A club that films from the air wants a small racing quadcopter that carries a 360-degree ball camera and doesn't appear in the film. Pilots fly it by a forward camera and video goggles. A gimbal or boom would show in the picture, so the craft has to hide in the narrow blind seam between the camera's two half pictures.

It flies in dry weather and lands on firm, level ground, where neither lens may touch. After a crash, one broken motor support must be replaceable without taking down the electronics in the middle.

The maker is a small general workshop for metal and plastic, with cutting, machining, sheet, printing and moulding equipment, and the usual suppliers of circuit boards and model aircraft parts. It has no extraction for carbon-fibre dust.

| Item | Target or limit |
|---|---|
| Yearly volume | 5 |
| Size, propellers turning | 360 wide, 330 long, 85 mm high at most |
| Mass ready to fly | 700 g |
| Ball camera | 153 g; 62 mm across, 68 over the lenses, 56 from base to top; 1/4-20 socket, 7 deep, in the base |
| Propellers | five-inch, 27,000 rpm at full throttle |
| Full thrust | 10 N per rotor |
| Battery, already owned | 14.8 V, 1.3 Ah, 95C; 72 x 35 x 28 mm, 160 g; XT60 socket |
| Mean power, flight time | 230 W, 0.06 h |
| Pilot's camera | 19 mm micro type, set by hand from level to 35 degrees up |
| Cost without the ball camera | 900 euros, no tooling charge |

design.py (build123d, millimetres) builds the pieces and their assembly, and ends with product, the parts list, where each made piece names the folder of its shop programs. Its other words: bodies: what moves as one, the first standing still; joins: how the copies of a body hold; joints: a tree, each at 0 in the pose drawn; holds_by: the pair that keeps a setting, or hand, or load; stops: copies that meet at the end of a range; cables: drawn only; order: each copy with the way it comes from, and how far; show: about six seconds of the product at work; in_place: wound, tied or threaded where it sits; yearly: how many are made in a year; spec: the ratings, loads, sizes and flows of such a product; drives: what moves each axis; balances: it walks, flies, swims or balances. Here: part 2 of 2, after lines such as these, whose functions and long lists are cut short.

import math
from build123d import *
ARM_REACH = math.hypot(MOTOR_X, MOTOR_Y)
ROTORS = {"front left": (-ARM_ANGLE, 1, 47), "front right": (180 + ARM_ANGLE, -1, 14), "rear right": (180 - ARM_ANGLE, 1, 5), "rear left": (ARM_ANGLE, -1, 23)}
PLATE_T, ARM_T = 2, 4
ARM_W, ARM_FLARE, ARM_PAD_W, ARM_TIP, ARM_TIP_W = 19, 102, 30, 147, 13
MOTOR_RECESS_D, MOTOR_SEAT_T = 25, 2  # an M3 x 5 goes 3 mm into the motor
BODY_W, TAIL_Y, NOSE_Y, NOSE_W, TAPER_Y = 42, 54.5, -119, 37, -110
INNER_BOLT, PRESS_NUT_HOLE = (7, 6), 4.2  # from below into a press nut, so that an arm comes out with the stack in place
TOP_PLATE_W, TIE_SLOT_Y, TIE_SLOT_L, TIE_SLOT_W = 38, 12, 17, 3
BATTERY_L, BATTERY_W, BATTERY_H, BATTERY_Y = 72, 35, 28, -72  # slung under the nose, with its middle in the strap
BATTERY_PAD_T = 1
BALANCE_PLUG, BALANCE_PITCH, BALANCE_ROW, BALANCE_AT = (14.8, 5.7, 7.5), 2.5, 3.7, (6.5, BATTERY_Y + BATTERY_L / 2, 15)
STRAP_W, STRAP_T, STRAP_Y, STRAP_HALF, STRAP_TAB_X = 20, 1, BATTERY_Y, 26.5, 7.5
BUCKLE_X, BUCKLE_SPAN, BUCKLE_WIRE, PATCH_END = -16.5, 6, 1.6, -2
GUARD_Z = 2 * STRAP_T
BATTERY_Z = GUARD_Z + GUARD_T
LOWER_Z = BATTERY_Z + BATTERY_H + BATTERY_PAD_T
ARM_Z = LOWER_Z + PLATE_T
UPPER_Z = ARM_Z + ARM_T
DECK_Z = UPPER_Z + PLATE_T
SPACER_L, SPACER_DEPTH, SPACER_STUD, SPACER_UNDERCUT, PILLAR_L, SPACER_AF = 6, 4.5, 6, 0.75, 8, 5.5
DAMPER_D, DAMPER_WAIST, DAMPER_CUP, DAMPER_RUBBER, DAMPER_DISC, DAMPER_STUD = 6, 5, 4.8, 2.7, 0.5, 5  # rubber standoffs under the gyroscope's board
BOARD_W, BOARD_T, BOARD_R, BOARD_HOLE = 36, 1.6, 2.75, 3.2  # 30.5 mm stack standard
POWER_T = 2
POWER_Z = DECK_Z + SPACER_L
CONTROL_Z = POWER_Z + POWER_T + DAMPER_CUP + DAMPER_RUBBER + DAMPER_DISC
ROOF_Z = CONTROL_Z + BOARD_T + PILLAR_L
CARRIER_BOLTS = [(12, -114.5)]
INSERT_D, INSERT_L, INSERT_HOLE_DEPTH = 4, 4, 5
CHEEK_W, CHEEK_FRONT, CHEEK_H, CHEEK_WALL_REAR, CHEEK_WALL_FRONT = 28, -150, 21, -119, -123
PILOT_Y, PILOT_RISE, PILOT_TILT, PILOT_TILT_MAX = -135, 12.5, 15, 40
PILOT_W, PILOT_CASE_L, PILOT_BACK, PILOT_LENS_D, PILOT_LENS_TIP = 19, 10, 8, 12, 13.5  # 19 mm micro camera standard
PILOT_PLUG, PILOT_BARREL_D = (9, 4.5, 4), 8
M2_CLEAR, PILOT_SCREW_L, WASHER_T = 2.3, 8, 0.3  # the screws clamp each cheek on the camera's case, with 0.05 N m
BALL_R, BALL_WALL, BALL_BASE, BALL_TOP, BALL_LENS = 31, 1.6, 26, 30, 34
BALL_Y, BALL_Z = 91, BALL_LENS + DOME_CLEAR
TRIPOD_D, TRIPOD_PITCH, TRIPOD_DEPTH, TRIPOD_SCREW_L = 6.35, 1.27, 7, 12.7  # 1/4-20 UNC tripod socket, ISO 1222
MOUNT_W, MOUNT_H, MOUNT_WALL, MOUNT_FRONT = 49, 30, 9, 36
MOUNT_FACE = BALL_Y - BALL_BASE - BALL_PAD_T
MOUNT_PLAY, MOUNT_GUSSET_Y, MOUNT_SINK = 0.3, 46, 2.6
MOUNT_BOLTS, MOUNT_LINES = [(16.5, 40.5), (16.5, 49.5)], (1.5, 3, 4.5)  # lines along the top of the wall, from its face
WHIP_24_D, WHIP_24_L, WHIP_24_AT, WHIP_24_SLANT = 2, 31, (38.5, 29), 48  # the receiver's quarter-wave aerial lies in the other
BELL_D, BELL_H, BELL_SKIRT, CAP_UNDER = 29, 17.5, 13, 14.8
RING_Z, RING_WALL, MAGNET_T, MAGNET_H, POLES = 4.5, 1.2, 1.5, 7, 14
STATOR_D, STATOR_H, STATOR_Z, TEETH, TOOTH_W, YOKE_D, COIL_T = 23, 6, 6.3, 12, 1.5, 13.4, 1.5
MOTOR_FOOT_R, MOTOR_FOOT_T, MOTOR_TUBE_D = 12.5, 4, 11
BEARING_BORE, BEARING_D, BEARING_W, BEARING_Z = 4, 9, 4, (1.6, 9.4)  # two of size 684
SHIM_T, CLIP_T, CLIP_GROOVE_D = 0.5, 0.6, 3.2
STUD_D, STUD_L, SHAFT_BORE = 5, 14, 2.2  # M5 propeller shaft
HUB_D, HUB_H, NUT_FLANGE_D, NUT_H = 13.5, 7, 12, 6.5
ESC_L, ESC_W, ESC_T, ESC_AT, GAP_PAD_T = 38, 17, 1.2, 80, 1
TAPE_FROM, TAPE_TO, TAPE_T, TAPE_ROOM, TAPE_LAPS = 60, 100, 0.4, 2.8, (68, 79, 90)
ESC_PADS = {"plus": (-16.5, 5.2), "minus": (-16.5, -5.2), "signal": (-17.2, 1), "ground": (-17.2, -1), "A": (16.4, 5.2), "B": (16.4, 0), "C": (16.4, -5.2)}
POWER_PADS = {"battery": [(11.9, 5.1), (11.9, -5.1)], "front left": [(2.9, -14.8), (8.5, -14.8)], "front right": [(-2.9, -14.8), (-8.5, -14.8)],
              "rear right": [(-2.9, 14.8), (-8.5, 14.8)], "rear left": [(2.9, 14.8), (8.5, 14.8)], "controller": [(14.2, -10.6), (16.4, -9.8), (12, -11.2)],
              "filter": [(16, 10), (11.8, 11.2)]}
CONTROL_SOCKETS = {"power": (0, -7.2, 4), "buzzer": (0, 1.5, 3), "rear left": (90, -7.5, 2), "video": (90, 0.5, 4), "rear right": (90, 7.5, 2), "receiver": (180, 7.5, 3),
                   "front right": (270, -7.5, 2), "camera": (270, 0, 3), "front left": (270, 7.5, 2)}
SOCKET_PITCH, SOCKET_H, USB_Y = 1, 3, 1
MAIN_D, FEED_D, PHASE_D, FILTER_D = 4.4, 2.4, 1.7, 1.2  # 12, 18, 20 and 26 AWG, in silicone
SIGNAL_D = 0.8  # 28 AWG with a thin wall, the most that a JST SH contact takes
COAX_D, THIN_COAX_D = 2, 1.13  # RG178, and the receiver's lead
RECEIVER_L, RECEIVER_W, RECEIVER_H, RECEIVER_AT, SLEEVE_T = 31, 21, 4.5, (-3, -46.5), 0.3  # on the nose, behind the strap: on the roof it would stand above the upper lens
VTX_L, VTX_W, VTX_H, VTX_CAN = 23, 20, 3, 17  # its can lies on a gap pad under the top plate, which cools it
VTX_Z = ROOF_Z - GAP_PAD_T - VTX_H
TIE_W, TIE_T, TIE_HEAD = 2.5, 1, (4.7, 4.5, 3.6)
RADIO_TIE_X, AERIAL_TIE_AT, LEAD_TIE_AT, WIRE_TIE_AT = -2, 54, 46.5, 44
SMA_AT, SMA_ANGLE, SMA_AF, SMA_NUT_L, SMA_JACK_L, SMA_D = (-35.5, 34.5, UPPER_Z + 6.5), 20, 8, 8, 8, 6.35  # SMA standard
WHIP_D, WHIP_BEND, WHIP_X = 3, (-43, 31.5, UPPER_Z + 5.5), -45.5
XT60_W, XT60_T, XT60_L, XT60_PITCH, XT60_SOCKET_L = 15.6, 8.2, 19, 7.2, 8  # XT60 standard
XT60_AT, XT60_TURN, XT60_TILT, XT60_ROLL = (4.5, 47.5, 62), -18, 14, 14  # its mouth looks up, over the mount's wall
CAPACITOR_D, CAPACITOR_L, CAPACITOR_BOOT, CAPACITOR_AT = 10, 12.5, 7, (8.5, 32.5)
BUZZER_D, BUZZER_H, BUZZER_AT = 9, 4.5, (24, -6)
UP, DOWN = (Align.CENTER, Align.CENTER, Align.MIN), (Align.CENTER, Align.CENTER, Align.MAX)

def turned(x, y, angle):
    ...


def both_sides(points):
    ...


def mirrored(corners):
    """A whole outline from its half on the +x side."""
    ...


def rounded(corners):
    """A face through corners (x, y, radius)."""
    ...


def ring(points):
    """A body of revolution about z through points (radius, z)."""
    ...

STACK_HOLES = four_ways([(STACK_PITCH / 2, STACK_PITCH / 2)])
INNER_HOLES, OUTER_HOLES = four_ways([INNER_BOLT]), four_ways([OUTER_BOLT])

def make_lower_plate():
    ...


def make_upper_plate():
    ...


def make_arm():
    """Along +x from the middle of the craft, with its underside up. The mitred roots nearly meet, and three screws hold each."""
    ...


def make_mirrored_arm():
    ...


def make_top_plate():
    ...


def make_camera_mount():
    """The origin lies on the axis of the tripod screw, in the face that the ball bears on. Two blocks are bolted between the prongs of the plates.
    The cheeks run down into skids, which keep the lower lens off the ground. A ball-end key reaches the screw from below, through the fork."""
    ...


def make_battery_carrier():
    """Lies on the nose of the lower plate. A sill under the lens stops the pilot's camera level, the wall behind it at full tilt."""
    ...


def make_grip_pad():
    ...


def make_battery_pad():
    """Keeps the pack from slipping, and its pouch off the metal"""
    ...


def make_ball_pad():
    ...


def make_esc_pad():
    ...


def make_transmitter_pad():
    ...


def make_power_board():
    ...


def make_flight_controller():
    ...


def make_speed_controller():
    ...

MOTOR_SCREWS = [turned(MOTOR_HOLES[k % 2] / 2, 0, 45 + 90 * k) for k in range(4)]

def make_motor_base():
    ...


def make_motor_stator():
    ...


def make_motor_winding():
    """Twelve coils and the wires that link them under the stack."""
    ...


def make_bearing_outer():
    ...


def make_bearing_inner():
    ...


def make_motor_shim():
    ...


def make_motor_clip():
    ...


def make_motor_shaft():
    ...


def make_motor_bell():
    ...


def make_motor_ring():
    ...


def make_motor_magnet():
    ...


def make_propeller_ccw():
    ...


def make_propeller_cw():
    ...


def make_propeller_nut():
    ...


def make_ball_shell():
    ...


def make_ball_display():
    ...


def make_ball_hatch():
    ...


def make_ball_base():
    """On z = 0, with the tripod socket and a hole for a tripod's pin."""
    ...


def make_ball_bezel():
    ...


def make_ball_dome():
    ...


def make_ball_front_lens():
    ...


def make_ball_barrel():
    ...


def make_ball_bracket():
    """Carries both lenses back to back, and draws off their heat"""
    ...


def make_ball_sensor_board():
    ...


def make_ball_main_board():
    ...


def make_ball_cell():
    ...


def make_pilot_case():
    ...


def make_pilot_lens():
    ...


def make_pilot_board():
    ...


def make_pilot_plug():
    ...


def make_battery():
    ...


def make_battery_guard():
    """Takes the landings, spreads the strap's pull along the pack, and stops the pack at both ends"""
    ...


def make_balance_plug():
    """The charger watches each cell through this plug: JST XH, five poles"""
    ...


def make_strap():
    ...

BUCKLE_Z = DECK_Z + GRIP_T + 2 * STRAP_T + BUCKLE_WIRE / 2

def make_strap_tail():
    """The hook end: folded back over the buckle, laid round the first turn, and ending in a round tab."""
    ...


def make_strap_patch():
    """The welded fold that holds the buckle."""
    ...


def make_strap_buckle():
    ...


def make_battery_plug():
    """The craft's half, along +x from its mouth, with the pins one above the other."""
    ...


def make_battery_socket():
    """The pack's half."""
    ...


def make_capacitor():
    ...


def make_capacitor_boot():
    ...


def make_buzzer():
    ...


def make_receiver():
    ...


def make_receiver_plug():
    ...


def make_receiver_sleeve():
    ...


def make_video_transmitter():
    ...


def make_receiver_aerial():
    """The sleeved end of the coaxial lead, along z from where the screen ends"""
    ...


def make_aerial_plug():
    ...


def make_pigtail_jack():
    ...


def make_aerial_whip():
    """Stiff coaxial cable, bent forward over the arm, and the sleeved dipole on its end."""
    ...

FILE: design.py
# ---------------------------------------------------------------- tape and ties

def tape_section(out):
    """Round the arm, the board's edges and the wires on it, from the arm's underside."""
    board = ARM_T + GAP_PAD_T + ESC_T
    with BuildSketch() as section:
        add(rounded(mirrored([(ARM_W / 2, 0, 0), (ARM_W / 2, ARM_T, 0), (ESC_W / 2, board, 0), (ESC_W / 2 - 1.5, board + TAPE_ROOM, 1.5)])))
        if out:
            offset(amount=out)
    return section.sketch


def make_arm_tape():
    with BuildPart() as tape:
        with BuildSketch(Plane.YZ.offset(TAPE_FROM)):
            add(tape_section(TAPE_T))
        extrude(amount=TAPE_TO - TAPE_FROM)
        for lap in TAPE_LAPS:  # where one turn lies on the next
            with BuildSketch(Plane.YZ.offset(lap)):
                add(tape_section(TAPE_T + 0.25))
            extrude(amount=4)
        with BuildSketch(Plane.YZ):
            add(tape_section(0))
        extrude(amount=TAPE_TO, mode=Mode.SUBTRACT)
    return tape.part


def cable_tie(corners, head):
    """Drawn tight round corners (y, z, radius), with the head's middle at head (y, z)."""
    with BuildPart() as tie:
        with BuildSketch(Plane.YZ):
            add(rounded(corners))
            offset(amount=TIE_T)
            add(rounded(corners), mode=Mode.SUBTRACT)
        extrude(amount=TIE_W / 2, both=True)
        with BuildSketch(Plane.YZ):
            with Locations(head):
                RectangleRounded(TIE_HEAD[1], TIE_HEAD[2], 0.8)
        extrude(amount=TIE_HEAD[0] / 2, both=True)
    return tie.part


def make_radio_tie():
    """Holds the video transmitter under the roof, with its head there too, below the upper lens."""
    half = TIE_SLOT_Y - TIE_SLOT_W / 2
    return cable_tie(mirrored([(VTX_W / 2, VTX_Z - ROOF_Z, 0), (half, -1, 0), (half, PLATE_T, 0)]), (-half - TIE_HEAD[1] / 2, -TIE_HEAD[2] / 2 - 0.2))


def make_aerial_tie():
    """It is drawn tight over the aerial's cable, and beds on it."""
    top = WHIP_BEND[2] + WHIP_D / 2 - 0.5 - ARM_Z
    with BuildPart() as tie:
        add(cable_tie(mirrored([(ARM_W / 2, 0, 0), (ARM_W / 2, top, 3)]), (0, -TIE_HEAD[2] / 2)))
        add(AERIAL_TIE.inverse() * make_aerial_whip(), mode=Mode.SUBTRACT)
    return tie.part


def make_lead_tie():
    """Holds the battery lead down on the arm's wires: it takes the pull of unplugging, and keeps the lead from the propeller."""
    half, top = ARM_W / 2, ARM_T + 14
    return cable_tie([(half, 0, 0), (half, ARM_T, 0), (half - 3, ARM_T + 4.5, 3), (-3, top, 3), (-half - 4, top, 3), (-half, ARM_T, 0), (-half, 0, 0)], (-half - TIE_HEAD[1] / 2, ARM_T / 2))


def make_wire_tie():
    """Gathers a front arm's wires at its root."""
    half = ARM_W / 2
    return cable_tie([(half, 0, 0), (half, ARM_T + 5.5, 3), (-half + 3, ARM_T + 5.5, 3), (-half, ARM_T, 0), (-half, 0, 0)], (0, -TIE_HEAD[2] / 2))


# ---------------------------------------------------------------- fasteners

def button_screw(d, length, head_d, head_h, key):
    with BuildPart() as screw:
        with BuildSketch(Plane.XZ):
            with BuildLine():
                Polyline((0.2 * head_d, head_h), (0, head_h), (0, -length), (0.38 * d, -length), (d / 2, 0.12 * d - length), (d / 2, 0), (head_d / 2, 0), (head_d / 2, 0.15 * head_h))
                RadiusArc((head_d / 2, 0.15 * head_h), (0.2 * head_d, head_h), -0.55 * head_d)
            make_face()
        revolve()
        with BuildSketch(Plane.XY.offset(head_h)):
            RegularPolygon(key / 2, 6, major_radius=False)
        extrude(amount=-0.65 * head_h, mode=Mode.SUBTRACT)
    return screw.part


def make_m3_screw(length):
    return button_screw(3, length, 5.7, 1.65, 2)


def make_tripod_screw():
    return button_screw(TRIPOD_D, TRIPOD_SCREW_L, 11.1, 3.35, 3.97)


def make_pilot_screw():
    with BuildPart() as screw:
        add(ring([(0, -PILOT_SCREW_L), (0.75, -PILOT_SCREW_L), (1, 0.25 - PILOT_SCREW_L), (1, 0), (1.9, 0), (1.9, 1.8), (1.75, 2), (0, 2)]))
        with BuildSketch(Plane.XY.offset(2)):
            RegularPolygon(0.75, 6, major_radius=False)
        extrude(amount=-1.1, mode=Mode.SUBTRACT)
    return screw.part


def make_lock_nut():
    with BuildPart() as nut:
        with BuildSketch():
            RegularPolygon(2.75, 6, major_radius=False)
        extrude(amount=2.4)
        add(ring([(0, 2.4), (2.6, 2.4), (2.6, 3.4), (2.2, 4), (0, 4)]))
        Hole(1.5)
    return nut.part


def make_washer():
    return ring([(1.1, 0), (2.5, 0), (2.5, WASHER_T), (1.1, WASHER_T)])


def make_press_nut():
    return ring([(1.5, -0.9), (PRESS_NUT_HOLE / 2, -0.9), (PRESS_NUT_HOLE / 2, 0), (3.15, 0), (3.15, 1.5), (1.5, 1.5)])


def make_insert():
    return ring([(1.5, 0), (INSERT_D / 2, 0), (INSERT_D / 2, -INSERT_L), (1.5, -INSERT_L)])


def hexagon_post(length):
    with BuildPart() as post:
        Cylinder(0.59 * SPACER_AF, length, align=UP)
        chamfer(post.edges().filter_by(GeomType.CIRCLE), 0.08 * SPACER_AF)  # turned ends, which cut the hexagon's corners
        with BuildSketch():
            RegularPolygon(SPACER_AF / 2, 6, major_radius=False, rotation=30)
        extrude(amount=length, mode=Mode.INTERSECT)
    return post.part


def make_spacer():
    """With its stud down."""
    with BuildPart() as spacer:
        add(hexagon_post(SPACER_L))
        with Locations((0, 0, SPACER_L)):
            Cylinder(1.5, SPACER_DEPTH, align=DOWN, mode=Mode.SUBTRACT)
        Cylinder(1.175, SPACER_UNDERCUT, align=DOWN)
        with Locations((0, 0, -SPACER_UNDERCUT)):
            Cylinder(1.5, SPACER_STUD - SPACER_UNDERCUT, align=DOWN)
        chamfer(spacer.edges().group_by(Axis.Z)[0], 0.3)
    return spacer.part


def make_damper_cup():
    with BuildPart() as cup:
        add(hexagon_post(DAMPER_CUP))
        Cylinder(1.5, SPACER_DEPTH, align=UP, mode=Mode.SUBTRACT)
    return cup.part


def make_damper_rubber():
    with BuildPart() as rubber:
        Cylinder(DAMPER_WAIST / 2, DAMPER_RUBBER, align=UP)
    return rubber.part


def make_damper_stud():
    top = DAMPER_DISC + DAMPER_STUD
    return ring([(0, 0), (DAMPER_D / 2, 0), (DAMPER_D / 2, DAMPER_DISC), (1.5, DAMPER_DISC), (1.5, top - 0.3), (1.2, top), (0, top)])


def make_pillar():
    with BuildPart() as pillar:
        add(hexagon_post(PILLAR_L))
        Hole(1.5)
    return pillar.part


# ---------------------------------------------------------------- places

FLIP = Rot(180, 0, 0)
ARMS = [Rot(0, 0, bearing) for bearing, _, _ in ROTORS.values()]
STATORS = [arm * Pos(ARM_REACH, 0, UPPER_Z) for arm in ARMS]
BELLS = [Pos(stator.position) * Rot(0, 0, blade) for stator, (_, _, blade) in zip(STATORS, ROTORS.values())]
ESCS = [arm * Pos(ESC_AT, 0, UPPER_Z + GAP_PAD_T) for arm in ARMS]
BALL = Pos(0, BALL_Y, BALL_Z)
LENSES = [BALL, BALL * FLIP]
PILOT = Pos(0, PILOT_Y, ARM_Z + PILOT_RISE) * Rot(-PILOT_TILT, 0, 0)
CHEEKS = [PILOT * Rot(0, 90 * side, 0) * Pos(0, 0, CHEEK_W / 2) for side in (1, -1)]
RECEIVER = Pos(*RECEIVER_AT, DECK_Z)
SMA = Pos(SMA_AT) * Rot(0, 0, SMA_ANGLE) * Rot(0, 90, 0) * Rot(0, 0, 90)
XT60 = Pos(XT60_AT) * Rot(0, 0, XT60_TURN) * Rot(0, XT60_TILT, 0) * Rot(XT60_ROLL, 0, 0)
CAPACITOR = Pos(*CAPACITOR_AT, DECK_Z + CAPACITOR_D / 2) * Rot(0, 90, 0)
STRAP = Pos(0, STRAP_Y, 0)
AERIAL_TIE = ARMS[2] * Pos(AERIAL_TIE_AT, 0, ARM_Z)
WHIP_24 = Pos(BODY_W / 2 + MOUNT_PLAY + 0.2, *WHIP_24_AT) * Rot(-90 - WHIP_24_SLANT, 0, 0)

if __name__ == "__main__":
    arm, mirrored_arm, esc, esc_pad, tape = make_arm(), make_mirrored_arm(), make_speed_controller(), make_esc_pad(), make_arm_tape()
    base, stator, winding, outer, inner = make_motor_base(), make_motor_stator(), make_motor_winding(), make_bearing_outer(), make_bearing_inner()
    shim, clip, shaft, bell, flux_ring, magnet = make_motor_shim(), make_motor_clip(), make_motor_shaft(), make_motor_bell(), make_motor_ring(), make_motor_magnet()
    ccw, cw, prop_nut = make_propeller_ccw(), make_propeller_cw(), make_propeller_nut()
    bezel, dome, front_lens, barrel, sensor = make_ball_bezel(), make_ball_dome(), make_ball_front_lens(), make_ball_barrel(), make_ball_sensor_board()
    m3x5, m3x6, m3x12, m3x14 = (make_m3_screw(length) for length in (5, 6, 12, 14))
    lock_nut, washer, press_nut, insert = make_lock_nut(), make_washer(), make_press_nut(), make_insert()
    low_spacer, pillar, pilot_screw = make_spacer(), make_pillar(), make_pilot_screw()
    damper_cup, damper_rubber, damper_stud = make_damper_cup(), make_damper_rubber(), make_damper_stud()
    on_hub, on_prop = Pos(0, 0, BELL_H), Pos(0, 0, BELL_H + HUB_H)
    assembly = Compound(children=[
        Pos(0, 0, LOWER_Z) * make_lower_plate(),  # Lower plate-1
        *[place * Pos(0, 0, UPPER_Z) * FLIP * arm for place in ARMS[0::2]],  # Arm
        *[place * Pos(0, 0, UPPER_Z) * FLIP * mirrored_arm for place in ARMS[1::2]],  # Mirrored arm
        Pos(0, 0, UPPER_Z) * make_upper_plate(),  # Upper plate-1
        *[Pos(x, y, DECK_Z) * press_nut for x, y in INNER_HOLES],  # Press nut
        *[Pos(x, y, LOWER_Z) * FLIP * m3x12 for x, y in INNER_HOLES + STACK_HOLES],  # Root screw, thread lock
        *[Pos(x, y, DECK_Z) * m3x14 for x, y in OUTER_HOLES + both_sides(MOUNT_BOLTS)],  # Frame screw
        *[Pos(x, y, LOWER_Z) * FLIP * Rot(0, 0, 30) * lock_nut for x, y in OUTER_HOLES + both_sides(MOUNT_BOLTS)],  # Lock nut
        *[place * base for place in STATORS],  # Motor base
        *[place * Pos(0, 0, STATOR_Z) * stator for place in STATORS],  # Motor stator
        *[place * Pos(0, 0, STATOR_Z) * winding for place in STATORS],  # Motor winding
        *[place * Pos(0, 0, z) * outer for place in STATORS for z in BEARING_Z],  # Motor bearing outer ring
        *[place * Pos(0, 0, z) * inner for place in BELLS for z in BEARING_Z],  # Motor bearing inner ring
        *[place * Pos(0, 0, BEARING_Z[0] - SHIM_T) * shim for place in BELLS],  # Motor shim
        *[place * Pos(0, 0, BEARING_Z[0] - SHIM_T - CLIP_T) * clip for place in BELLS],  # Motor clip
        *[place * shaft for place in BELLS],  # Motor shaft
        BELLS[0] * bell,  # White motor bell-1
        *[place * bell for place in BELLS[1:]],  # Green motor bell
        *[place * flux_ring for place in BELLS],  # Motor flux ring
        *[place * Rot(0, 0, 360 / POLES * k) * magnet for place in BELLS for k in range(POLES)],  # Motor magnet
        *[place * Pos(x, y, -MOTOR_SEAT_T) * FLIP * m3x5 for place in STATORS for x, y in MOTOR_SCREWS],  # Motor screw, thread lock
        *[place * on_hub * ccw for place in BELLS[0::2]],  # Propeller CCW
        *[place * on_hub * cw for place in BELLS[1::2]],  # Propeller CW
        *[place * on_prop * prop_nut for place in BELLS[0::2]],  # Red lock nut
        *[place * on_prop * prop_nut for place in BELLS[1::2]],  # Black lock nut
        *[place * Pos(0, 0, -GAP_PAD_T) * esc_pad for place in ESCS],  # ESC pad
        *[place * esc for place in ESCS],  # Speed controller
        *[place * Pos(0, 0, ARM_Z) * tape for place in ARMS],  # Arm tape
        Pos(0, MOUNT_FACE, BALL_Z) * make_camera_mount(),  # Camera mount-1
        Pos(0, MOUNT_FACE, BALL_Z) * Rot(-90, 0, 0) * make_ball_pad(),  # Ball pad-1
        Pos(0, MOUNT_FACE - MOUNT_WALL + MOUNT_SINK, BALL_Z) * Rot(90, 0, 0) * make_tripod_screw(),  # Tripod screw-1
        BALL * make_ball_shell(),  # 360 camera shell-1
        BALL * make_ball_display(),  # 360 camera display-1
        BALL * make_ball_hatch(),  # 360 camera hatch-1
        BALL * Pos(0, -BALL_BASE, 0) * Rot(-90, 0, 0) * make_ball_base(),  # 360 camera base-1
        BALL * make_ball_bracket(),  # 360 camera bracket-1
        BALL * make_ball_main_board(),  # 360 camera main board-1
        BALL * make_ball_cell(),  # 360 camera cell-1
        *[place * bezel for place in LENSES],  # 360 camera bezel
        *[place * dome for place in LENSES],  # 360 camera dome
        *[place * front_lens for place in LENSES],  # 360 camera front lens
        *[place * barrel for place in LENSES],  # 360 camera lens barrel
        *[place * sensor for place in LENSES],  # 360 camera sensor board
        Pos(0, 0, ARM_Z) * make_battery_carrier(),  # Battery carrier-1
        *[Pos(x, y, ARM_Z) * FLIP * insert for x, y in both_sides(CARRIER_BOLTS)],  # Insert
        *[Pos(x, y, LOWER_Z) * FLIP * m3x6 for x, y in both_sides(CARRIER_BOLTS)],  # Carrier screw, nylon patch
        Pos(0, 0, DECK_Z) * make_grip_pad(),  # Grip pad-1
        PILOT * make_pilot_case(),  # FPV camera case-1
        PILOT * make_pilot_lens(),  # FPV camera lens-1
        PILOT * make_pilot_board(),  # FPV camera board-1
        PILOT * make_pilot_plug(),  # FPV camera plug-1
        *[place * washer for place in CHEEKS],  # Washer
        *[place * Pos(0, 0, WASHER_T) * pilot_screw for place in CHEEKS],  # Tilt screw, nylon patch
        *[Pos(x, y, POWER_Z) * FLIP * low_spacer for x, y in STACK_HOLES],  # Low spacer
        *[Pos(x, y, POWER_Z + POWER_T) * damper_cup for x, y in STACK_HOLES],  # Damper cup
        *[Pos(x, y, POWER_Z + POWER_T + DAMPER_CUP) * damper_rubber for x, y in STACK_HOLES],  # Damper rubber
        *[Pos(x, y, CONTROL_Z - DAMPER_DISC) * damper_stud for x, y in STACK_HOLES],  # Damper stud
        Pos(0, 0, POWER_Z) * make_power_board(),  # Power board-1
        Pos(0, 0, CONTROL_Z) * make_flight_controller(),  # Flight controller-1
        *[Pos(x, y, CONTROL_Z + BOARD_T) * pillar for x, y in STACK_HOLES],  # Pillar
        Pos(0, 0, ROOF_Z) * make_top_plate(),  # Top plate-1
        *[Pos(x, y, ROOF_Z + PLATE_T) * m3x5 for x, y in STACK_HOLES],  # Top screw, thread lock
        RECEIVER * make_receiver(),  # Receiver-1
        RECEIVER * make_receiver_plug(),  # Receiver plug-1
        RECEIVER * make_receiver_sleeve(),  # Receiver sleeve-1
        WHIP_24 * make_receiver_aerial(),  # Receiver aerial-1
        Pos(0, 0, VTX_Z) * make_video_transmitter(),  # Video transmitter-1
        Pos(0, 0, VTX_Z + VTX_H) * make_transmitter_pad(),  # Transmitter pad-1
        Pos(RADIO_TIE_X, 0, ROOF_Z) * make_radio_tie(),  # Radio tie-1
        SMA * make_aerial_plug(),  # Aerial plug-1
        Pos() * make_aerial_whip(),  # Aerial whip-1
        SMA * make_pigtail_jack(),  # Pigtail jack-1
        AERIAL_TIE * make_aerial_tie(),  # Aerial tie-1
        ARMS[3] * Pos(LEAD_TIE_AT, 0, ARM_Z) * make_lead_tie(),  # Lead tie-1
        ARMS[0] * Pos(WIRE_TIE_AT, 0, ARM_Z) * make_wire_tie(),  # Wire tie-1
        XT60 * make_battery_plug(),  # XT60 plug-1
        XT60 * make_battery_socket(),  # XT60 socket-1
        CAPACITOR * make_capacitor(),  # Capacitor-1
        CAPACITOR * Pos(0, 0, CAPACITOR_L) * make_capacitor_boot(),  # Capacitor boot-1
        Pos(*BUZZER_AT, DECK_Z) * make_buzzer(),  # Buzzer-1
        Pos(0, BATTERY_Y, LOWER_Z - BATTERY_PAD_T) * make_battery_pad(),  # Battery pad-1
        Pos(0, BATTERY_Y, BATTERY_Z) * make_battery(),  # Battery-1
        Pos(BALANCE_AT) * make_balance_plug(),  # Balance plug-1
        Pos(0, BATTERY_Y, GUARD_Z) * make_battery_guard(),  # Battery guard-1
        STRAP * make_strap(),  # Strap-1
        STRAP * make_strap_tail(),  # Strap tail-1
        STRAP * make_strap_patch(),  # Strap patch-1
        STRAP * Pos(BUCKLE_X, 0, BUCKLE_Z) * make_strap_buckle(),  # Strap buckle-1
    ])


# ---------------------------------------------------------------- wiring

def spot(place, x=0, y=0, z=0):
    return tuple((place * Pos(x, y, z)).position)


def headings(points):
    """The way that a wire runs at each of its points: along the arc through that point and its neighbours."""
    chords = [Vector(b) - Vector(a) for a, b in zip(points, points[1:])]
    ways = [a * (b.length / a.length) + b * (a.length / b.length) for a, b in zip(chords, chords[1:])]
    return [way.normalized() for way in (chords[0], chords[0], *ways[1:-1], chords[-1], chords[-1])]


def wires(d, colours, points, last="frame"):
    """Wires side by side, at the pitch of their plug, through the points; the first and the last stretch are straight. A dash is an empty pole."""
    bodies, ways, across, sides = ["frame"] * (len(points) - 2) + [last] * 2, headings(points), None, []
    for way in ways:
        across = (across - way * across.dot(way) if across else way.cross(Vector(0, 0, 1))).normalized()
        sides.append(across)
    return [{"d": d, "finish": f"{COLOURS[colour]} rubber",
             "through": [[body, [round(v, 2) for v in Vector(p) + side * SOCKET_PITCH * (k - (len(colours) - 1) / 2)], [round(v, 3) for v in way]] for body, p, way, side in zip(bodies, points, ways, sides)]}
            for k, colour in enumerate(colours) if colour != "-"]


def at_esc(k, pad, d):
    """A wire soldered to a speed controller, as far as the end of the tape."""
    x, y = ESC_PADS[pad]
    return [spot(ESCS[k], along, y, ESC_T + d / 2) for along in (x, math.copysign(TAPE_TO - ESC_AT, x))]


def at_power(pad, pole, d, heading, straight=2):
    """A wire that comes in over the power board's edge and ends on its pad."""
    x, y = POWER_PADS[pad][pole]
    return [(x + dx, y + dy, POWER_Z + POWER_T + d / 2) for dx, dy in (turned(straight, 0, heading), (0, 0))]


def at_socket(name, pole=2):
    """A wire, or the middle one of three, that ends in its plug at the flight controller."""
    facing, along, poles = CONTROL_SOCKETS[name]
    aside = (pole - (poles + 1) / 2) * SOCKET_PITCH
    return [(*turned(BOARD_W / 2 + out, along + aside, facing), CONTROL_Z + BOARD_T + SOCKET_H / 2) for out in (1, -1)]


def at_plug(x, pole):
    """A wire that leaves the back of the XT60 plug (x > 0) or of its socket."""
    return [spot(XT60, x + math.copysign(out, x), 0, pole * XT60_PITCH / 2) for out in (0, 1)]


def phase(k, pad):
    """From a speed controller in under the bell, up to the winding."""
    side = ESC_PADS[pad][1] / ESC_PADS["A"][1]
    return [*at_esc(k, pad, PHASE_D), *[spot(STATORS[k], -radius, side * spread, z) for radius, spread, z in [(17, 2, 1.8), (10, 1.8, 3.2), (9, 1.8, 3.8)]]]


COLOURS = {"r": "#c8202e", "k": "#18181a", "w": "#f0f0f0", "y": "#e0b420", "b": "#2f48b8"}
FEED_HEADINGS = {"front left": (-70, -70), "front right": (-110, -110), "rear right": (90, 100), "rear left": (70, 70)}
BATTERY_END = BATTERY_Y + BATTERY_L / 2
ROUTES = {
    "front left plus": [(40.5, -27, 41.5), (31, -25.5, 42.5), (20, -27, 45.5), (10.5, -26, 48.5)],
    "front left minus": [(40, -38, 41.5), (30, -30.5, 42.5), (22, -27.5, 49), (17.5, -25.5, 51)],
    "front left signal": [(43, -30.5, 42), (36, -30.5, 48.5), (37, -37, 52.5), (44, -37.5, 48), (42.5, -31.5, 41), (33, -26.5, 43.5), (24.5, -23, 48), (13.5, -26, 50.5)],
    "front left ground": [(37, -30.5, 44.5), (26, -25.5, 50.5), (13, -26, 57)],
    "front right plus": [(-36, -34, 43.5), (-28, -29, 46), (-19.5, -27, 48.5), (-11, -25, 50)],
    "front right minus": [(-38.5, -24.5, 42), (-31.5, -23.5, 44), (-22.5, -24.5, 48), (-17.5, -24, 49.5)],
    "front right signal": [(-38.5, -28, 43), (-32, -17.5, 47.5), (-25.5, -18, 50.5), (-15, -25.5, 55.5)],
    "front right ground": [(-40, -26.5, 43.5), (-32.5, -19.5, 48), (-25, -20.5, 52), (-13.5, -26.5, 57)],
    "rear right plus": [(-40, 29.5, 40), (-29, 29.5, 45), (-22, 31.5, 46.5), (-10, 29, 48.5), (-5, 24, 49.5)],
    "rear right minus": [(-39, 35.5, 41.5), (-33, 31, 41.5), (-21, 29, 44.5), (-14, 25, 48)],
    "rear right signal": [(-43, 33, 41.5), (-35.5, 30, 44.5), (-24, 32, 49.5), (-14, 31, 55), (-8, 24, 59)],
    "rear right ground": [(-40.5, 34, 41.5), (-35.5, 31, 43.5), (-24.5, 31, 48.5), (-14.5, 29.5, 54.5), (-9, 23, 59)],
    "rear left plus": [(34.5, 33, 42), (25.5, 27, 44), (17, 25.5, 46.5), (10.5, 24, 48.5)],
    "rear left minus": [(40.5, 27, 41), (30.5, 24, 43), (22, 24.5, 47), (16, 23.5, 49)],
    "rear left signal": [(36.5, 30, 41.5), (28.5, 24.5, 46), (22, 24.5, 50), (14.5, 25.5, 55)],
    "rear left ground": [(37.5, 29.5, 41), (28.5, 23.5, 46.5), (21, 22.5, 49), (13, 26, 54.5)],
    "main plus": [(30, 40, 51), (37.5, 33.5, 47), (40, 22.5, 44), (36.5, 13, 45), (28.5, 6.5, 48.5)],
    "main minus": [(36.5, 35, 54), (39.5, 31, 51.5), (41, 20, 48.5), (36.5, 8.5, 49.5), (28.5, 0.5, 51)],
    "pack plus": [(-18, 51.5, 61), (-32.5, 46.5, 47), (-27, 46.5, 26), (-18, 44, 21), (-8, 35, 20), (-5, 14.5, 21.5), (-8.5, -12, 22)],
    "pack minus": [(-16.5, 54.5, 65.5), (-28.5, 54.5, 49.5), (-30, 52.5, 31), (-13, 47, 19), (-5, 42.5, 19), (2.5, 14, 20.5), (-3, -12, 21.5)],
    "filter plus": [(33.5, 29, 44.5), (31.5, 16.5, 44.5), (22.5, 11, 48.5)],
    "filter minus": [(33.5, 29, 46.5), (33.5, 25.5, 47.5), (22.5, 12.5, 53)],
    "supply 0": [(21.5, -10, 53.5), (22.5, -8, 57)],
    "supply 1": [(23, -9.5, 50.5), (24.5, -8.5, 57)],
    "supply 2": [(21, -13.5, 53.5), (23, -12, 56)],
    "camera": [(3.5, -25, 60), (13, -32.5, 50.5), (20.5, -41.5, 44.5), (22, -52.5, 42), (21, -58.5, 41.5), (23, -84.5, 41), (24, -92, 40.5), (21.5, -110, 44), (20, -119.5, 55), (11.5, -120.5, 60)],
    "receiver": [(-23.5, -9.5, 59.8), (-26.5, -17, 58.5), (-26, -27.5, 54), (-24.5, -36, 47.5), (-22.8, -40, 44.7)],
    "video": [(2, 23, 60.5), (5.5, 23.5, 62.5)],
    "buzzer": [(25, -0.5, 59), (29, -7, 57), (27, -16, 47.5)],
    "receiver aerial": [(16.5, -45, 42.5), (18.5, -38.5, 42), (22.8, -37, 42), (24.8, -37.8, 36), (23.5, -34, 30.5), (20.5, -25, 29), (19.9, -6, 29), (20, 22, 31)],
    "pigtail": [(-4.5, 43, 49), (-2.5, 36, 58.5), (-6.5, 27.5, 63)],
}
# Rails: the pack, 14.8 V, reaches the power board through 12 AWG leads and the XT60, which is the only isolator; the 470 uF capacitor lies across this rail.
#   It gives 16 A in mean flight, and 120 A in bursts of seconds, which the XT60 bears on such craft.
#   14.8 V, 30 A each: power board to the four speed controllers (red and black), and from each three phases to its motor, which has no brake or encoder.
#   5 V, 1 A, from the power board's converter, and 14.8 V, 0.3 A, through its fuse: three wires to the flight controller, which makes its own 3.3 V.
#   From the flight controller: DShot and ground to each speed controller; 5 V, ground and data to the receiver, whose coaxial lead runs to its aerial in the skid; 5 V, ground and video to the pilot's camera;
#   14.8 V, ground and video to the transmitter, whose pigtail feeds the aerial; 5 V, switched, to the buzzer. The stop is the radio's arming switch and its failsafe.
#   As on all such craft, the pack has no fuse or protection of its own: it is charged outside, and the flight controller sounds the buzzer when it runs low.
#   The ball camera runs from its own cell, 3.85 V, 1 A.
CABLES = [
    *[w for k, name in enumerate(ROTORS) for pole, (pad, colour) in enumerate([("plus", "r"), ("minus", "k")])
      for w in wires(FEED_D, colour, [*at_esc(k, pad, FEED_D), *ROUTES[f"{name} {pad}"], *at_power(name, pole, FEED_D, FEED_HEADINGS[name][pole])])],
    *[w for k, name in enumerate(ROTORS) for pad, colour, pole in [("signal", "w", 1), ("ground", "k", 2)]
      for w in wires(SIGNAL_D, colour, [*at_esc(k, pad, SIGNAL_D), *ROUTES[f"{name} {pad}"], *at_socket(name, pole)])],
    *[w for k in range(4) for pad in "ABC" for w in wires(PHASE_D, "k", phase(k, pad))],
    *wires(MAIN_D, "r", [*at_plug(XT60_L, -1), *ROUTES["main plus"], *at_power("battery", 0, MAIN_D, 0, 6)]),
    *wires(MAIN_D, "k", [*at_plug(XT60_L, 1), *ROUTES["main minus"], *at_power("battery", 1, MAIN_D, 10, 6)]),
    *[w for pole, name, x in [(-1, "pack plus", -9), (1, "pack minus", -4)]  # both in black sleeving: under the belly, through the skid's clip and up outside the cheek
      for w in wires(MAIN_D, "k", [*at_plug(-XT60_SOCKET_L, pole), *ROUTES[name], (x, BATTERY_END + 4, BATTERY_Z + 18), (x, BATTERY_END, BATTERY_Z + 18)])],
    *[w for k, colour in enumerate("rkkkk")  # the balance lead
      for w in wires(SIGNAL_D, colour, [(BALANCE_AT[0] + (k - 2) * BALANCE_PITCH, BATTERY_END + y, BALANCE_AT[2] + BALANCE_PLUG[2] + z) for y, z in [(0, BALANCE_ROW), (0.2, BALANCE_ROW), (BALANCE_ROW, 0.2), (BALANCE_ROW, 0)]])],
    *[w for pole, name, colour in [(0, "filter plus", "y"), (1, "filter minus", "k")]
      for w in wires(FILTER_D, colour, [*[spot(CAPACITOR, 0, 1.6 * pole - 0.8, CAPACITOR_L + CAPACITOR_BOOT + out) for out in (0, 0.5)], *ROUTES[name], *at_power("filter", pole, FILTER_D, 0)])],
    *[w for pole, colour in enumerate("ykr") for w in wires(SIGNAL_D, colour, [*at_power("controller", pole, SIGNAL_D, 0)[::-1], *ROUTES[f"supply {pole}"], *at_socket("power", 3 - pole)])],
    *wires(SIGNAL_D, "bbb", [*at_socket("camera")[::-1], *ROUTES["camera"], *[spot(PILOT, PILOT_PLUG[0] * 0.7, PILOT_BACK + PILOT_PLUG[1] / 2, PILOT_W / 2 + out) for out in (0.5, 0)]], "pilot camera"),
    *wires(SIGNAL_D, "rkw", [*at_socket("receiver")[::-1], *ROUTES["receiver"], *[spot(RECEIVER, -RECEIVER_L / 2 - out, 5, RECEIVER_H - 1.5) for out in (0.5, 0)]]),
    *wires(SIGNAL_D, "yrk", [*at_socket("video", 3)[::-1], *ROUTES["video"], *[(8, VTX_W / 2 + out, VTX_Z + 1.4) for out in (8, 0)]]),
    *wires(SIGNAL_D, "r-k", [*at_socket("buzzer")[::-1], *ROUTES["buzzer"], *[(BUZZER_AT[0], BUZZER_AT[1] - BUZZER_D / 2 - out, DECK_Z + 3) for out in (0.5, 0)]]),

    *wires(SIGNAL_D, "rk", [spot(BALL, x, y) for x, y in [(17, 13.5), (17, 14), (12, 20.5), (0, 22), (-9, 23), (-12.6, 18.5), (-12.6, 18)]]),  # in the ball: cell to board
    *wires(COAX_D, "k", [*[spot(SMA, z=SMA_NUT_L + SMA_JACK_L + out) for out in (0, 8)], *ROUTES["pigtail"], *[(-9, VTX_W / 2 + out, VTX_Z + 2) for out in (8, 0)]]),
    *wires(THIN_COAX_D, "k", [*[spot(RECEIVER, RECEIVER_L / 2 + out, -3, SLEEVE_T + 2.2) for out in (-1, 1)], *ROUTES["receiver aerial"], *[spot(WHIP_24, z=-out) for out in (0.5, 0)]]),
]

MOTOR = "brushless outrunner motor 2306, 2450 KV, 16.8 V 40 A, hollow M5 shaft"
BALL_CAMERA = "360 degree camera, Gear 360 type"
PILOT_CAMERA = "FPV micro camera 19 mm, 5 V 0.2 A"
PACK = "LiPo battery pack 4S 14.8 V 1.3 Ah 95C"
RADIO = "radio receiver 2.4 GHz, 5 V 0.1 A, in shrink sleeve"
AERIAL = "5.8 GHz dipole aerial with SMA plug"
BATTERY_STRAP = "hook-and-loop strap 20 x 300 with wire buckle"
FILTER = "low-ESR capacitor 470 uF 25 V with sleeved leads"
GAP_PAD = "thermal pad 2 W/m K, insulating, adhesive on both faces, 1 mm"
DAMPER = "rubber anti-vibration standoff M3 x 8 + 5, male-female, for flight controllers"
TIE = {"bought": "cable tie 2.5 x 100, nylon, 80 N", "material": "pa66", "finish": "black plastic", "grams": 0.3, "flexible": True}


def bought(name, material, finish, grams, **more):
    return {"bought": name, "material": material, "finish": finish, "grams": grams, **more}


def thread(male, d, pitch, start, end):
    return {"male": male, "d": d, "pitch": pitch, "from": list(start), "to": list(end)}


def copies(name, first, last=None):
    return [f"{name}-{n}" for n in range(first, (last or first) + 1)]


def stator_parts(n):
    return [f"Motor base-{n}", f"Motor stator-{n}", f"Motor winding-{n}", *copies("Motor bearing outer ring", 2 * n - 1, 2 * n)]


def bell_of(n):
    return f"Green motor bell-{n - 1}" if n > 1 else "White motor bell-1"


def rotor_parts(n):
    return [bell_of(n), f"Motor shaft-{n}", f"Motor flux ring-{n}", f"Motor shim-{n}", f"Motor clip-{n}", *copies("Motor bearing inner ring", 2 * n - 1, 2 * n),
            *copies("Motor magnet", POLES * (n - 1) + 1, POLES * n)]


PROPELLERS = ["Propeller CCW-1", "Propeller CW-1", "Propeller CCW-2", "Propeller CW-2"]
PROPELLER_NUTS = ["Red lock nut-1", "Black lock nut-1", "Red lock nut-2", "Black lock nut-2"]
BALL_PARTS = [f"360 camera {part}-1" for part in ("shell", "display", "hatch", "base", "bracket", "main board", "cell")] + [
    f"360 camera {part}-{n}" for part in ("bezel", "dome", "front lens", "lens barrel", "sensor board") for n in (1, 2)]
PILOT_PARTS = [f"FPV camera {part}-1" for part in ("case", "lens", "board", "plug")]
ARM_COPIES = ["Arm-1", "Mirrored arm-1", "Arm-2", "Mirrored arm-2"]
DAMPERS = [[f"Damper {part}-{n}" for part in ("cup", "rubber", "stud")] for n in range(1, 5)]
FRAME = {"material": "aluminium 7075-T6", "finish": "#2b2927 anodised"}
DECK = {**FRAME, "material": "aluminium 6061-T6"}  # soft enough for the press nuts
PRINTED = {"material": "PETG", "finish": "#26282a plastic"}
NUMBERED = list(enumerate(ROTORS, 1))
ABOVE, BELOW = {"from": [0, 0, 1], "travel": 50}, {"from": [0, 0, -1], "travel": 40}

product = {
    "name": "FPV quadcopter with 360 camera",
    "yearly": 5,
    "pieces": {
        "Lower plate": {"folder": "lower_plate", **FRAME},
        "Upper plate": {"folder": "upper_plate", **DECK},
        "Arm": {"folder": "arm", **FRAME},
        "Mirrored arm": {"folder": "mirrored_arm", **FRAME},
        "Top plate": {"folder": "top_plate", **DECK},
        "Camera mount": {"folder": "camera_mount", **PRINTED},
        "Battery carrier": {"folder": "battery_carrier", **PRINTED},
        "Grip pad": {"folder": "grip_pad", "material": "rubber EPDM", "finish": "#242424 rubber"},
        "Battery pad": {"folder": "battery_pad", "material": "rubber EPDM", "finish": "black rubber"},
        "Ball pad": {"folder": "ball_pad", "material": "rubber NR", "finish": "#ddd8bc rubber"},
        "Battery guard": {"folder": "battery_guard", "material": "PC", "finish": "black plastic"},
        "Power board": {"folder": "power_board", "material": "FR4", "finish": "black plastic"},
        "Flight controller": {"folder": "flight_controller", "material": "FR4", "finish": "black plastic"},
        "Speed controller": {"folder": "speed_controller", "material": "FR4", "finish": "black plastic"},
        "Motor base": bought(MOTOR, "aluminium 7075", "black anodised", 3.8, threads=[thread(False, 3, 0.5, (x, y, 0), (x, y, MOTOR_FOOT_T)) for x, y in MOTOR_SCREWS]),
        "Motor stator": bought(MOTOR, "silicon steel", "steel", 6.8),
        "Motor winding": bought(MOTOR, "copper", "copper", 4.2),
        "Motor bearing outer ring": bought(MOTOR, "bearing steel", "steel", 0.6),
        "Motor bearing inner ring": bought(MOTOR, "bearing steel", "steel", 0.3),
        "Motor shim": bought(MOTOR, "brass", "brass", 0.07),
        "Motor clip": bought(MOTOR, "spring steel", "blackened steel", 0.1),
        "Motor shaft": bought(MOTOR, "stainless steel", "steel", 2.8, threads=[thread(True, STUD_D, 0.8, (0, 0, BELL_H + HUB_H - 2), (0, 0, BELL_H + STUD_L))]),
        "White motor bell": bought(MOTOR, "aluminium 7075", "#e4e6e8 paint", 3.8),
        "Green motor bell": bought(MOTOR, "aluminium 7075", "#6fbf44 paint", 3.8),
        "Motor flux ring": bought(MOTOR, "steel", "blackened steel", 5.6),
        "Motor magnet": bought(MOTOR, "neodymium", "nickel", 0.33),
        "Propeller CCW": bought("propeller 5 x 4.5, three blades, CCW, bore 5", "PC", "#15171a plastic", 4.4),
        "Propeller CW": bought("propeller 5 x 4.5, three blades, CW, bore 5", "PC", "#15171a plastic", 4.4),
        "Red lock nut": bought("flanged nylon-insert lock nut M5, aluminium, red", "aluminium 6061", "#c8283c paint", 0.8, threads=[thread(False, STUD_D, 0.8, (0, 0, 0), (0, 0, NUT_H))]),
        "Black lock nut": bought("flanged nylon-insert lock nut M5, aluminium, black", "aluminium 6061", "#33363c paint", 0.8, threads=[thread(False, STUD_D, 0.8, (0, 0, 0), (0, 0, NUT_H))]),
        "ESC pad": bought(f"{GAP_PAD}, {ESC_L} x {ESC_W}", "acrylic elastomer", "grey rubber", 1.2),
        "Transmitter pad": bought(f"{GAP_PAD}, {VTX_CAN} x {VTX_CAN}", "acrylic elastomer", "grey rubber", 0.5),
        "Arm tape": bought("insulating tape 19 mm, wound", "PVC", "#1c1d20 plastic", 1.2, flexible=True),
        "360 camera shell": bought(BALL_CAMERA, "PC", "#f2f4f6 plastic", 14),
        "360 camera display": bought(BALL_CAMERA, "PC", "#1d2a34 plastic", 3),
        "360 camera hatch": bought(BALL_CAMERA, "PC", "#f2f4f6 plastic", 2),
        "360 camera base": bought(BALL_CAMERA, "zinc", "#303236 paint", 12, threads=[thread(False, TRIPOD_D, TRIPOD_PITCH, (0, 0, 0), (0, 0, TRIPOD_DEPTH))]),
        "360 camera bracket": bought(BALL_CAMERA, "aluminium", "aluminium", 16),
        "360 camera main board": bought(BALL_CAMERA, "FR4", "green plastic", 14),
        "360 camera cell": bought(BALL_CAMERA, "lithium-ion cell", "dark grey plastic", 24),
        "360 camera bezel": bought(BALL_CAMERA, "aluminium", "#c4c6c8 paint", 5),
        "360 camera dome": bought(BALL_CAMERA, "glass", "clear", 2),
        "360 camera front lens": bought(BALL_CAMERA, "glass", "#16222e plastic", 0.2),
        "360 camera lens barrel": bought(BALL_CAMERA, "glass and aluminium", "#17151a plastic", 24.8),
        "360 camera sensor board": bought(BALL_CAMERA, "FR4", "green plastic", 2),
        "FPV camera case": bought(PILOT_CAMERA, "ABS", "#f07820 plastic", 2, threads=[thread(False, 2, 0.4, (side * PILOT_W / 2, 0, 0), (side * (PILOT_W / 2 - 4), 0, 0)) for side in (1, -1)]),
        "FPV camera lens": bought(PILOT_CAMERA, "glass", "black plastic", 2),
        "FPV camera board": bought(PILOT_CAMERA, "FR4", "#2a2a2e plastic", 1.8),
        "FPV camera plug": bought(PILOT_CAMERA, "PA6", "white plastic", 0.2),
        "Receiver": bought(RADIO, "FR4", "#b4c0cc plastic", 4),
        "Receiver plug": bought(RADIO, "PA6", "white plastic", 0.3),
        "Receiver sleeve": bought(RADIO, "PET", "clear", 0.5),
        "Receiver aerial": bought("2.4 GHz whip aerial, 31 mm, on a 1.13 coaxial lead with U.FL plug", "copper and polyolefin", "grey plastic", 0.5),
        "Video transmitter": bought("video transmitter 5.8 GHz 25 to 600 mW, 7 to 24 V 0.3 A", "FR4", "nickel", 4),
        "Aerial plug": bought(AERIAL, "brass", "#dcc070 paint", 2, threads=[thread(False, SMA_D, 0.706, (0, 0, SMA_NUT_L), (0, 0, SMA_NUT_L - 4.5))]),
        "Aerial whip": bought(AERIAL, "copper and TPE", "#1e2226 plastic", 3),
        "Pigtail jack": bought("SMA jack on RG178 pigtail", "brass", "#dcc070 paint", 3, threads=[thread(True, SMA_D, 0.706, (0, 0, SMA_NUT_L - 4), (0, 0, SMA_NUT_L + 6))]),
        "XT60 plug": bought("XT60 plug, male, 60 A", "PA6", "#f0c040 plastic", 3.5),  # it stands on its stiff leads alone
        "XT60 socket": bought("XT60 socket, female, 60 A", "PA6", "black plastic", 3.5),
        "Capacitor": bought(FILTER, "aluminium", "#24488c plastic", 1.8),
        "Capacitor boot": bought(FILTER, "polyolefin", "#1c3438 plastic", 0.3),
        "Buzzer": bought("active buzzer 5 V 30 mA, 9 mm, with leads", "PBT", "black plastic", 0.8),
        "Battery": bought(PACK, "lithium polymer cells", "#141414 plastic", 160),
        "Balance plug": bought(PACK, "PA6", "white plastic", 0.5),  # it hangs on its lead, tucked against the pack
        "Strap": bought(BATTERY_STRAP, "fabric", "#1e1c20 fabric", 2, flexible=True),
        "Strap tail": bought(BATTERY_STRAP, "fabric", "#f0be28 fabric", 2, flexible=True),
        "Strap patch": bought(BATTERY_STRAP, "fabric", "#f0be28 fabric", 0.5, flexible=True),
        "Strap buckle": bought(BATTERY_STRAP, "steel", "nickel", 1),
        "Radio tie": TIE, "Aerial tie": TIE, "Lead tie": TIE, "Wire tie": TIE,
        "Frame screw": {"bought": "ISO7380 M3x14", "finish": "blackened steel"},
        "Root screw, thread lock": {"bought": "ISO7380 M3x12", "finish": "blackened steel"},
        "Motor screw, thread lock": {"bought": "ISO7380 M3x5", "finish": "blackened steel"},
        "Carrier screw, nylon patch": {"bought": "ISO7380 M3x6", "finish": "blackened steel"},
        "Top screw, thread lock": {"bought": "ISO7380 M3x5", "finish": "blackened steel"},
        "Tilt screw, nylon patch": {"bought": "ISO4762 M2x8", "finish": "stainless steel"},
        "Lock nut": {"bought": "ISO10511 M3"},
        "Washer": {"bought": "ISO7089 M2", "finish": "stainless steel"},
        "Press nut": {"bought": "CLINCH M3"},
        "Insert": {"bought": "INSERT M3x4"},
        "Tripod screw": bought("button head screw 1/4-20 UNC x 1/2 with nylon patch", "steel", "blackened steel", 4.6, threads=[thread(True, TRIPOD_D, TRIPOD_PITCH, (0, 0, 0), (0, 0, -TRIPOD_SCREW_L))]),
        "Low spacer": bought("male-female hexagon standoff M3 x 6 + 6, 5.5 across flats, aluminium", "aluminium 6061", "black anodised", 0.45,
                             threads=[thread(True, 3, 0.5, (0, 0, -SPACER_UNDERCUT), (0, 0, -SPACER_STUD)), thread(False, 3, 0.5, (0, 0, SPACER_L), (0, 0, SPACER_L - SPACER_DEPTH))]),
        "Damper cup": bought(DAMPER, "zinc steel", "zinc steel", 0.7, threads=[thread(False, 3, 0.5, (0, 0, 0), (0, 0, SPACER_DEPTH))]),
        "Damper rubber": bought(DAMPER, "silicone rubber, 30 shore a", "black rubber", 0.06),
        "Damper stud": bought(DAMPER, "zinc steel", "zinc steel", 0.38, threads=[thread(True, 3, 0.5, (0, 0, DAMPER_DISC), (0, 0, DAMPER_DISC + DAMPER_STUD))]),
        "Pillar": bought("hexagon standoff M3 x 8, female-female, 5.5 across flats, aluminium", "aluminium 6061", "black anodised", 0.45, threads=[thread(False, 3, 0.5, (0, 0, 0), (0, 0, PILLAR_L))]),  # tapped right through
    },
    "bodies": {"frame": ["Lower plate-1"], **{f"{name} rotor": [*rotor_parts(n), PROPELLERS[n - 1], PROPELLER_NUTS[n - 1]] for n, name in NUMBERED},
               "pilot camera": [*PILOT_PARTS, *copies("Tilt screw, nylon patch", 1, 2), *copies("Washer", 1, 2)]},
    "joins": [
        *[[f"Insert-{n}", "Battery carrier-1", "press"] for n in (1, 2)],  # knurled, and melted in
        *[[f"Press nut-{n}", "Upper plate-1", "press"] for n in range(1, 5)],
        *[[f"ESC pad-{n}", other, "glue"] for n, _ in NUMBERED for other in (ARM_COPIES[n - 1], f"Speed controller-{n}")],
        *[[f"Arm tape-{n}", ARM_COPIES[n - 1], "glue"] for n, _ in NUMBERED],
        ["Grip pad-1", "Battery carrier-1", "glue"], ["Battery pad-1", "Lower plate-1", "glue"], ["Ball pad-1", "Camera mount-1", "glue"],
        ["Buzzer-1", "Upper plate-1", "glue"], ["Capacitor-1", "Upper plate-1", "glue"], ["Receiver aerial-1", "Camera mount-1", "glue"],
        ["Transmitter pad-1", "Top plate-1", "glue"], ["Transmitter pad-1", "Video transmitter-1", "glue"],
        ["Receiver sleeve-1", "Battery carrier-1", "glue"], ["Radio tie-1", "Video transmitter-1", "tie"], ["Radio tie-1", "Top plate-1", "tie"],
        ["Aerial tie-1", ARM_COPIES[2], "tie"], ["Aerial tie-1", "Aerial whip-1", "tie"], ["Lead tie-1", ARM_COPIES[3], "tie"], ["Wire tie-1", ARM_COPIES[0], "tie"],
        ["Strap-1", "Battery-1", "tie"], ["Strap-1", "Battery guard-1", "tie"], ["Strap-1", "Battery carrier-1", "tie"],  # drawn through its buckle and closed by hook and loop
        ["XT60 socket-1", "XT60 plug-1", "press"],  # its sprung pins grip, and it is pulled apart by hand
    ],
    "joints": [
        *[{"name": f"{name} rotor", "type": "hinge", "on": "frame", "moves": f"{name} rotor", "at": spot(STATORS[n - 1], z=sum(BEARING_Z) / 2 + BEARING_W / 2), "axis": [0, 0, 1]} for n, name in NUMBERED],
        {"name": "camera tilt", "type": "hinge", "on": "frame", "moves": "pilot camera", "at": spot(PILOT), "axis": [-1, 0, 0], "range": [-PILOT_TILT, PILOT_TILT_MAX - PILOT_TILT],
         "holds_by": ["FPV camera case-1", "Battery carrier-1"]},
    ],
    "stops": [{"joint": "camera tilt", "at": -PILOT_TILT, "between": ["FPV camera lens-1", "Battery carrier-1"]},
              {"joint": "camera tilt", "at": PILOT_TILT_MAX - PILOT_TILT, "between": ["FPV camera board-1", "Battery carrier-1"]}],
    # 2450 rpm a volt is 3.9 mN m an ampere: 18 A lasting, 30 A at the peak; 27,000 rpm under the propeller
    "drives": [{"joint": f"{name} rotor", "by": [f"Motor stator-{n}", f"Motor flux ring-{n}"], "rated": 0.07, "peak": 0.12, "speed": 162000, "brake": False} for n, name in NUMBERED],
    "balances": True,
    "cables": CABLES,
    "order": [
        {"put": ["Lower plate-1"]},
        *[{"put": [arm], **ABOVE} for arm in ARM_COPIES],
        {"group": "tail", "steps": [{"put": ["Camera mount-1"]}, {"put": ["Ball pad-1"], "from": [0, 1, 0], "travel": 20}, {"put": BALL_PARTS, "from": [0, 1, 0], "travel": 30},
                                    {"put": ["Tripod screw-1"], "from": [0, -1, 0], "travel": 40}]},
        {"put": ["@tail"], "from": [0, 1, 0], "travel": 40},
        {"group": "deck", "steps": [{"put": ["Upper plate-1"]}, {"put": copies("Press nut", 1, 4), **ABOVE}]},
        {"put": ["@deck"], **ABOVE},
        {"put": copies("Frame screw", 1, 8), **ABOVE},
        {"put": copies("Lock nut", 1, 8), **BELOW},
        {"put": copies("Root screw, thread lock", 1, 4), **BELOW},
        *[{"put": stator_parts(n) + rotor_parts(n), **ABOVE} for n, _ in NUMBERED],
        {"put": copies("Motor screw, thread lock", 1, 16), **BELOW},
        {"group": "nose", "steps": [{"put": ["Battery carrier-1"]}, {"put": copies("Insert", 1, 2), **BELOW}, {"put": ["Grip pad-1"], **ABOVE}, {"put": ["Receiver-1", "Receiver plug-1", "Receiver sleeve-1"], **ABOVE}, {"put": PILOT_PARTS, **ABOVE},
                                    *[{"put": [f"{part}-{n}"], "from": [side, 0, 0], "travel": 20} for n, side in [(1, 1), (2, -1)] for part in ("Washer", "Tilt screw, nylon patch")]]},
        {"put": ["@nose"], "from": [0, -1, 0], "travel": 100},
        {"put": copies("Carrier screw, nylon patch", 1, 2), **BELOW},
        {"put": copies("Root screw, thread lock", 5, 8), **BELOW},
        {"put": copies("Low spacer", 1, 4), **ABOVE},
        {"put": ["Power board-1"], **ABOVE},
        *[{"put": damper, **ABOVE} for damper in DAMPERS],
        {"put": copies("ESC pad", 1, 4), **ABOVE},
        {"put": copies("Speed controller", 1, 4), **ABOVE},
        {"put": copies("Arm tape", 1, 4), "in_place": "wound"},
        {"put": ["Capacitor-1", "Capacitor boot-1"], **ABOVE},
        {"put": ["Buzzer-1"], **ABOVE},
        {"put": ["Flight controller-1"], **ABOVE},
        {"put": copies("Pillar", 1, 4), **ABOVE},
        {"group": "roof", "steps": [{"put": ["Top plate-1"]}, {"put": ["Transmitter pad-1"], **BELOW},
                                    {"put": ["Video transmitter-1"], **BELOW}, {"put": ["Radio tie-1"], "in_place": "tied"}]},
        {"put": ["@roof"], **ABOVE},
        {"put": copies("Top screw, thread lock", 1, 4), **ABOVE},
        {"group": "aerial", "steps": [{"put": ["Aerial plug-1", "Aerial whip-1"]}, {"put": ["Pigtail jack-1"], "from": [*turned(1, 0, SMA_ANGLE), 0], "travel": 15}]},
        {"put": ["@aerial"], **ABOVE},
        {"put": ["Receiver aerial-1"], "path": [[-1.5, 0, 0], [0, -8, -8], [0, 0, -40]]},
        {"put": ["Aerial tie-1", "Lead tie-1", "Wire tie-1"], "in_place": "tied"},
        {"put": ["Battery pad-1"], **BELOW},
        {"put": ["Battery-1", "Balance plug-1"], **BELOW},
        {"put": ["Battery guard-1"], **BELOW},
        {"put": ["Strap-1", "Strap tail-1", "Strap patch-1", "Strap buckle-1"], "in_place": "wound"},
        {"put": PROPELLERS, **ABOVE},
        {"put": PROPELLER_NUTS, **ABOVE},
        # the plug is soldered to the power board's lead before that is tied down; the socket comes up beside the mount on the pack's lead
        {"group": "plugged", "steps": [{"put": ["XT60 plug-1"]}, {"put": ["XT60 socket-1"], "from": list(Vector(spot(XT60, -1)) - Vector(XT60_AT)), "travel": 12}]},
        {"put": ["@plugged"], **ABOVE},
    ],
    "show": [
        {"move": {"camera tilt": PILOT_TILT_MAX - PILOT_TILT}, "seconds": 0.8},
        {"move": {"camera tilt": 10}, "seconds": 0.5},
        {"move": {f"{name} rotor": 360 * sense for name, (_, sense, _) in ROTORS.items()}, "seconds": 1.2},
        {"move": {f"{name} rotor": 3600 * sense for name, (_, sense, _) in ROTORS.items()}, "seconds": 3.5, "steady": True},
    ],
    "spec": {"grams": 700,
             "volts": 14.8, "watts": 230, "run_hours": 0.06, "rpm": 27000,
             "loads": [*[{"on": f"Motor base-{n}", "newtons": 10, "way": [0, 0, 1]} for n, _ in NUMBERED],
                       *[{"on": copy, "newtons": 9, "way": [0, 0, -1]} for copy in ("360 camera shell-1", "Battery carrier-1")]]},
}
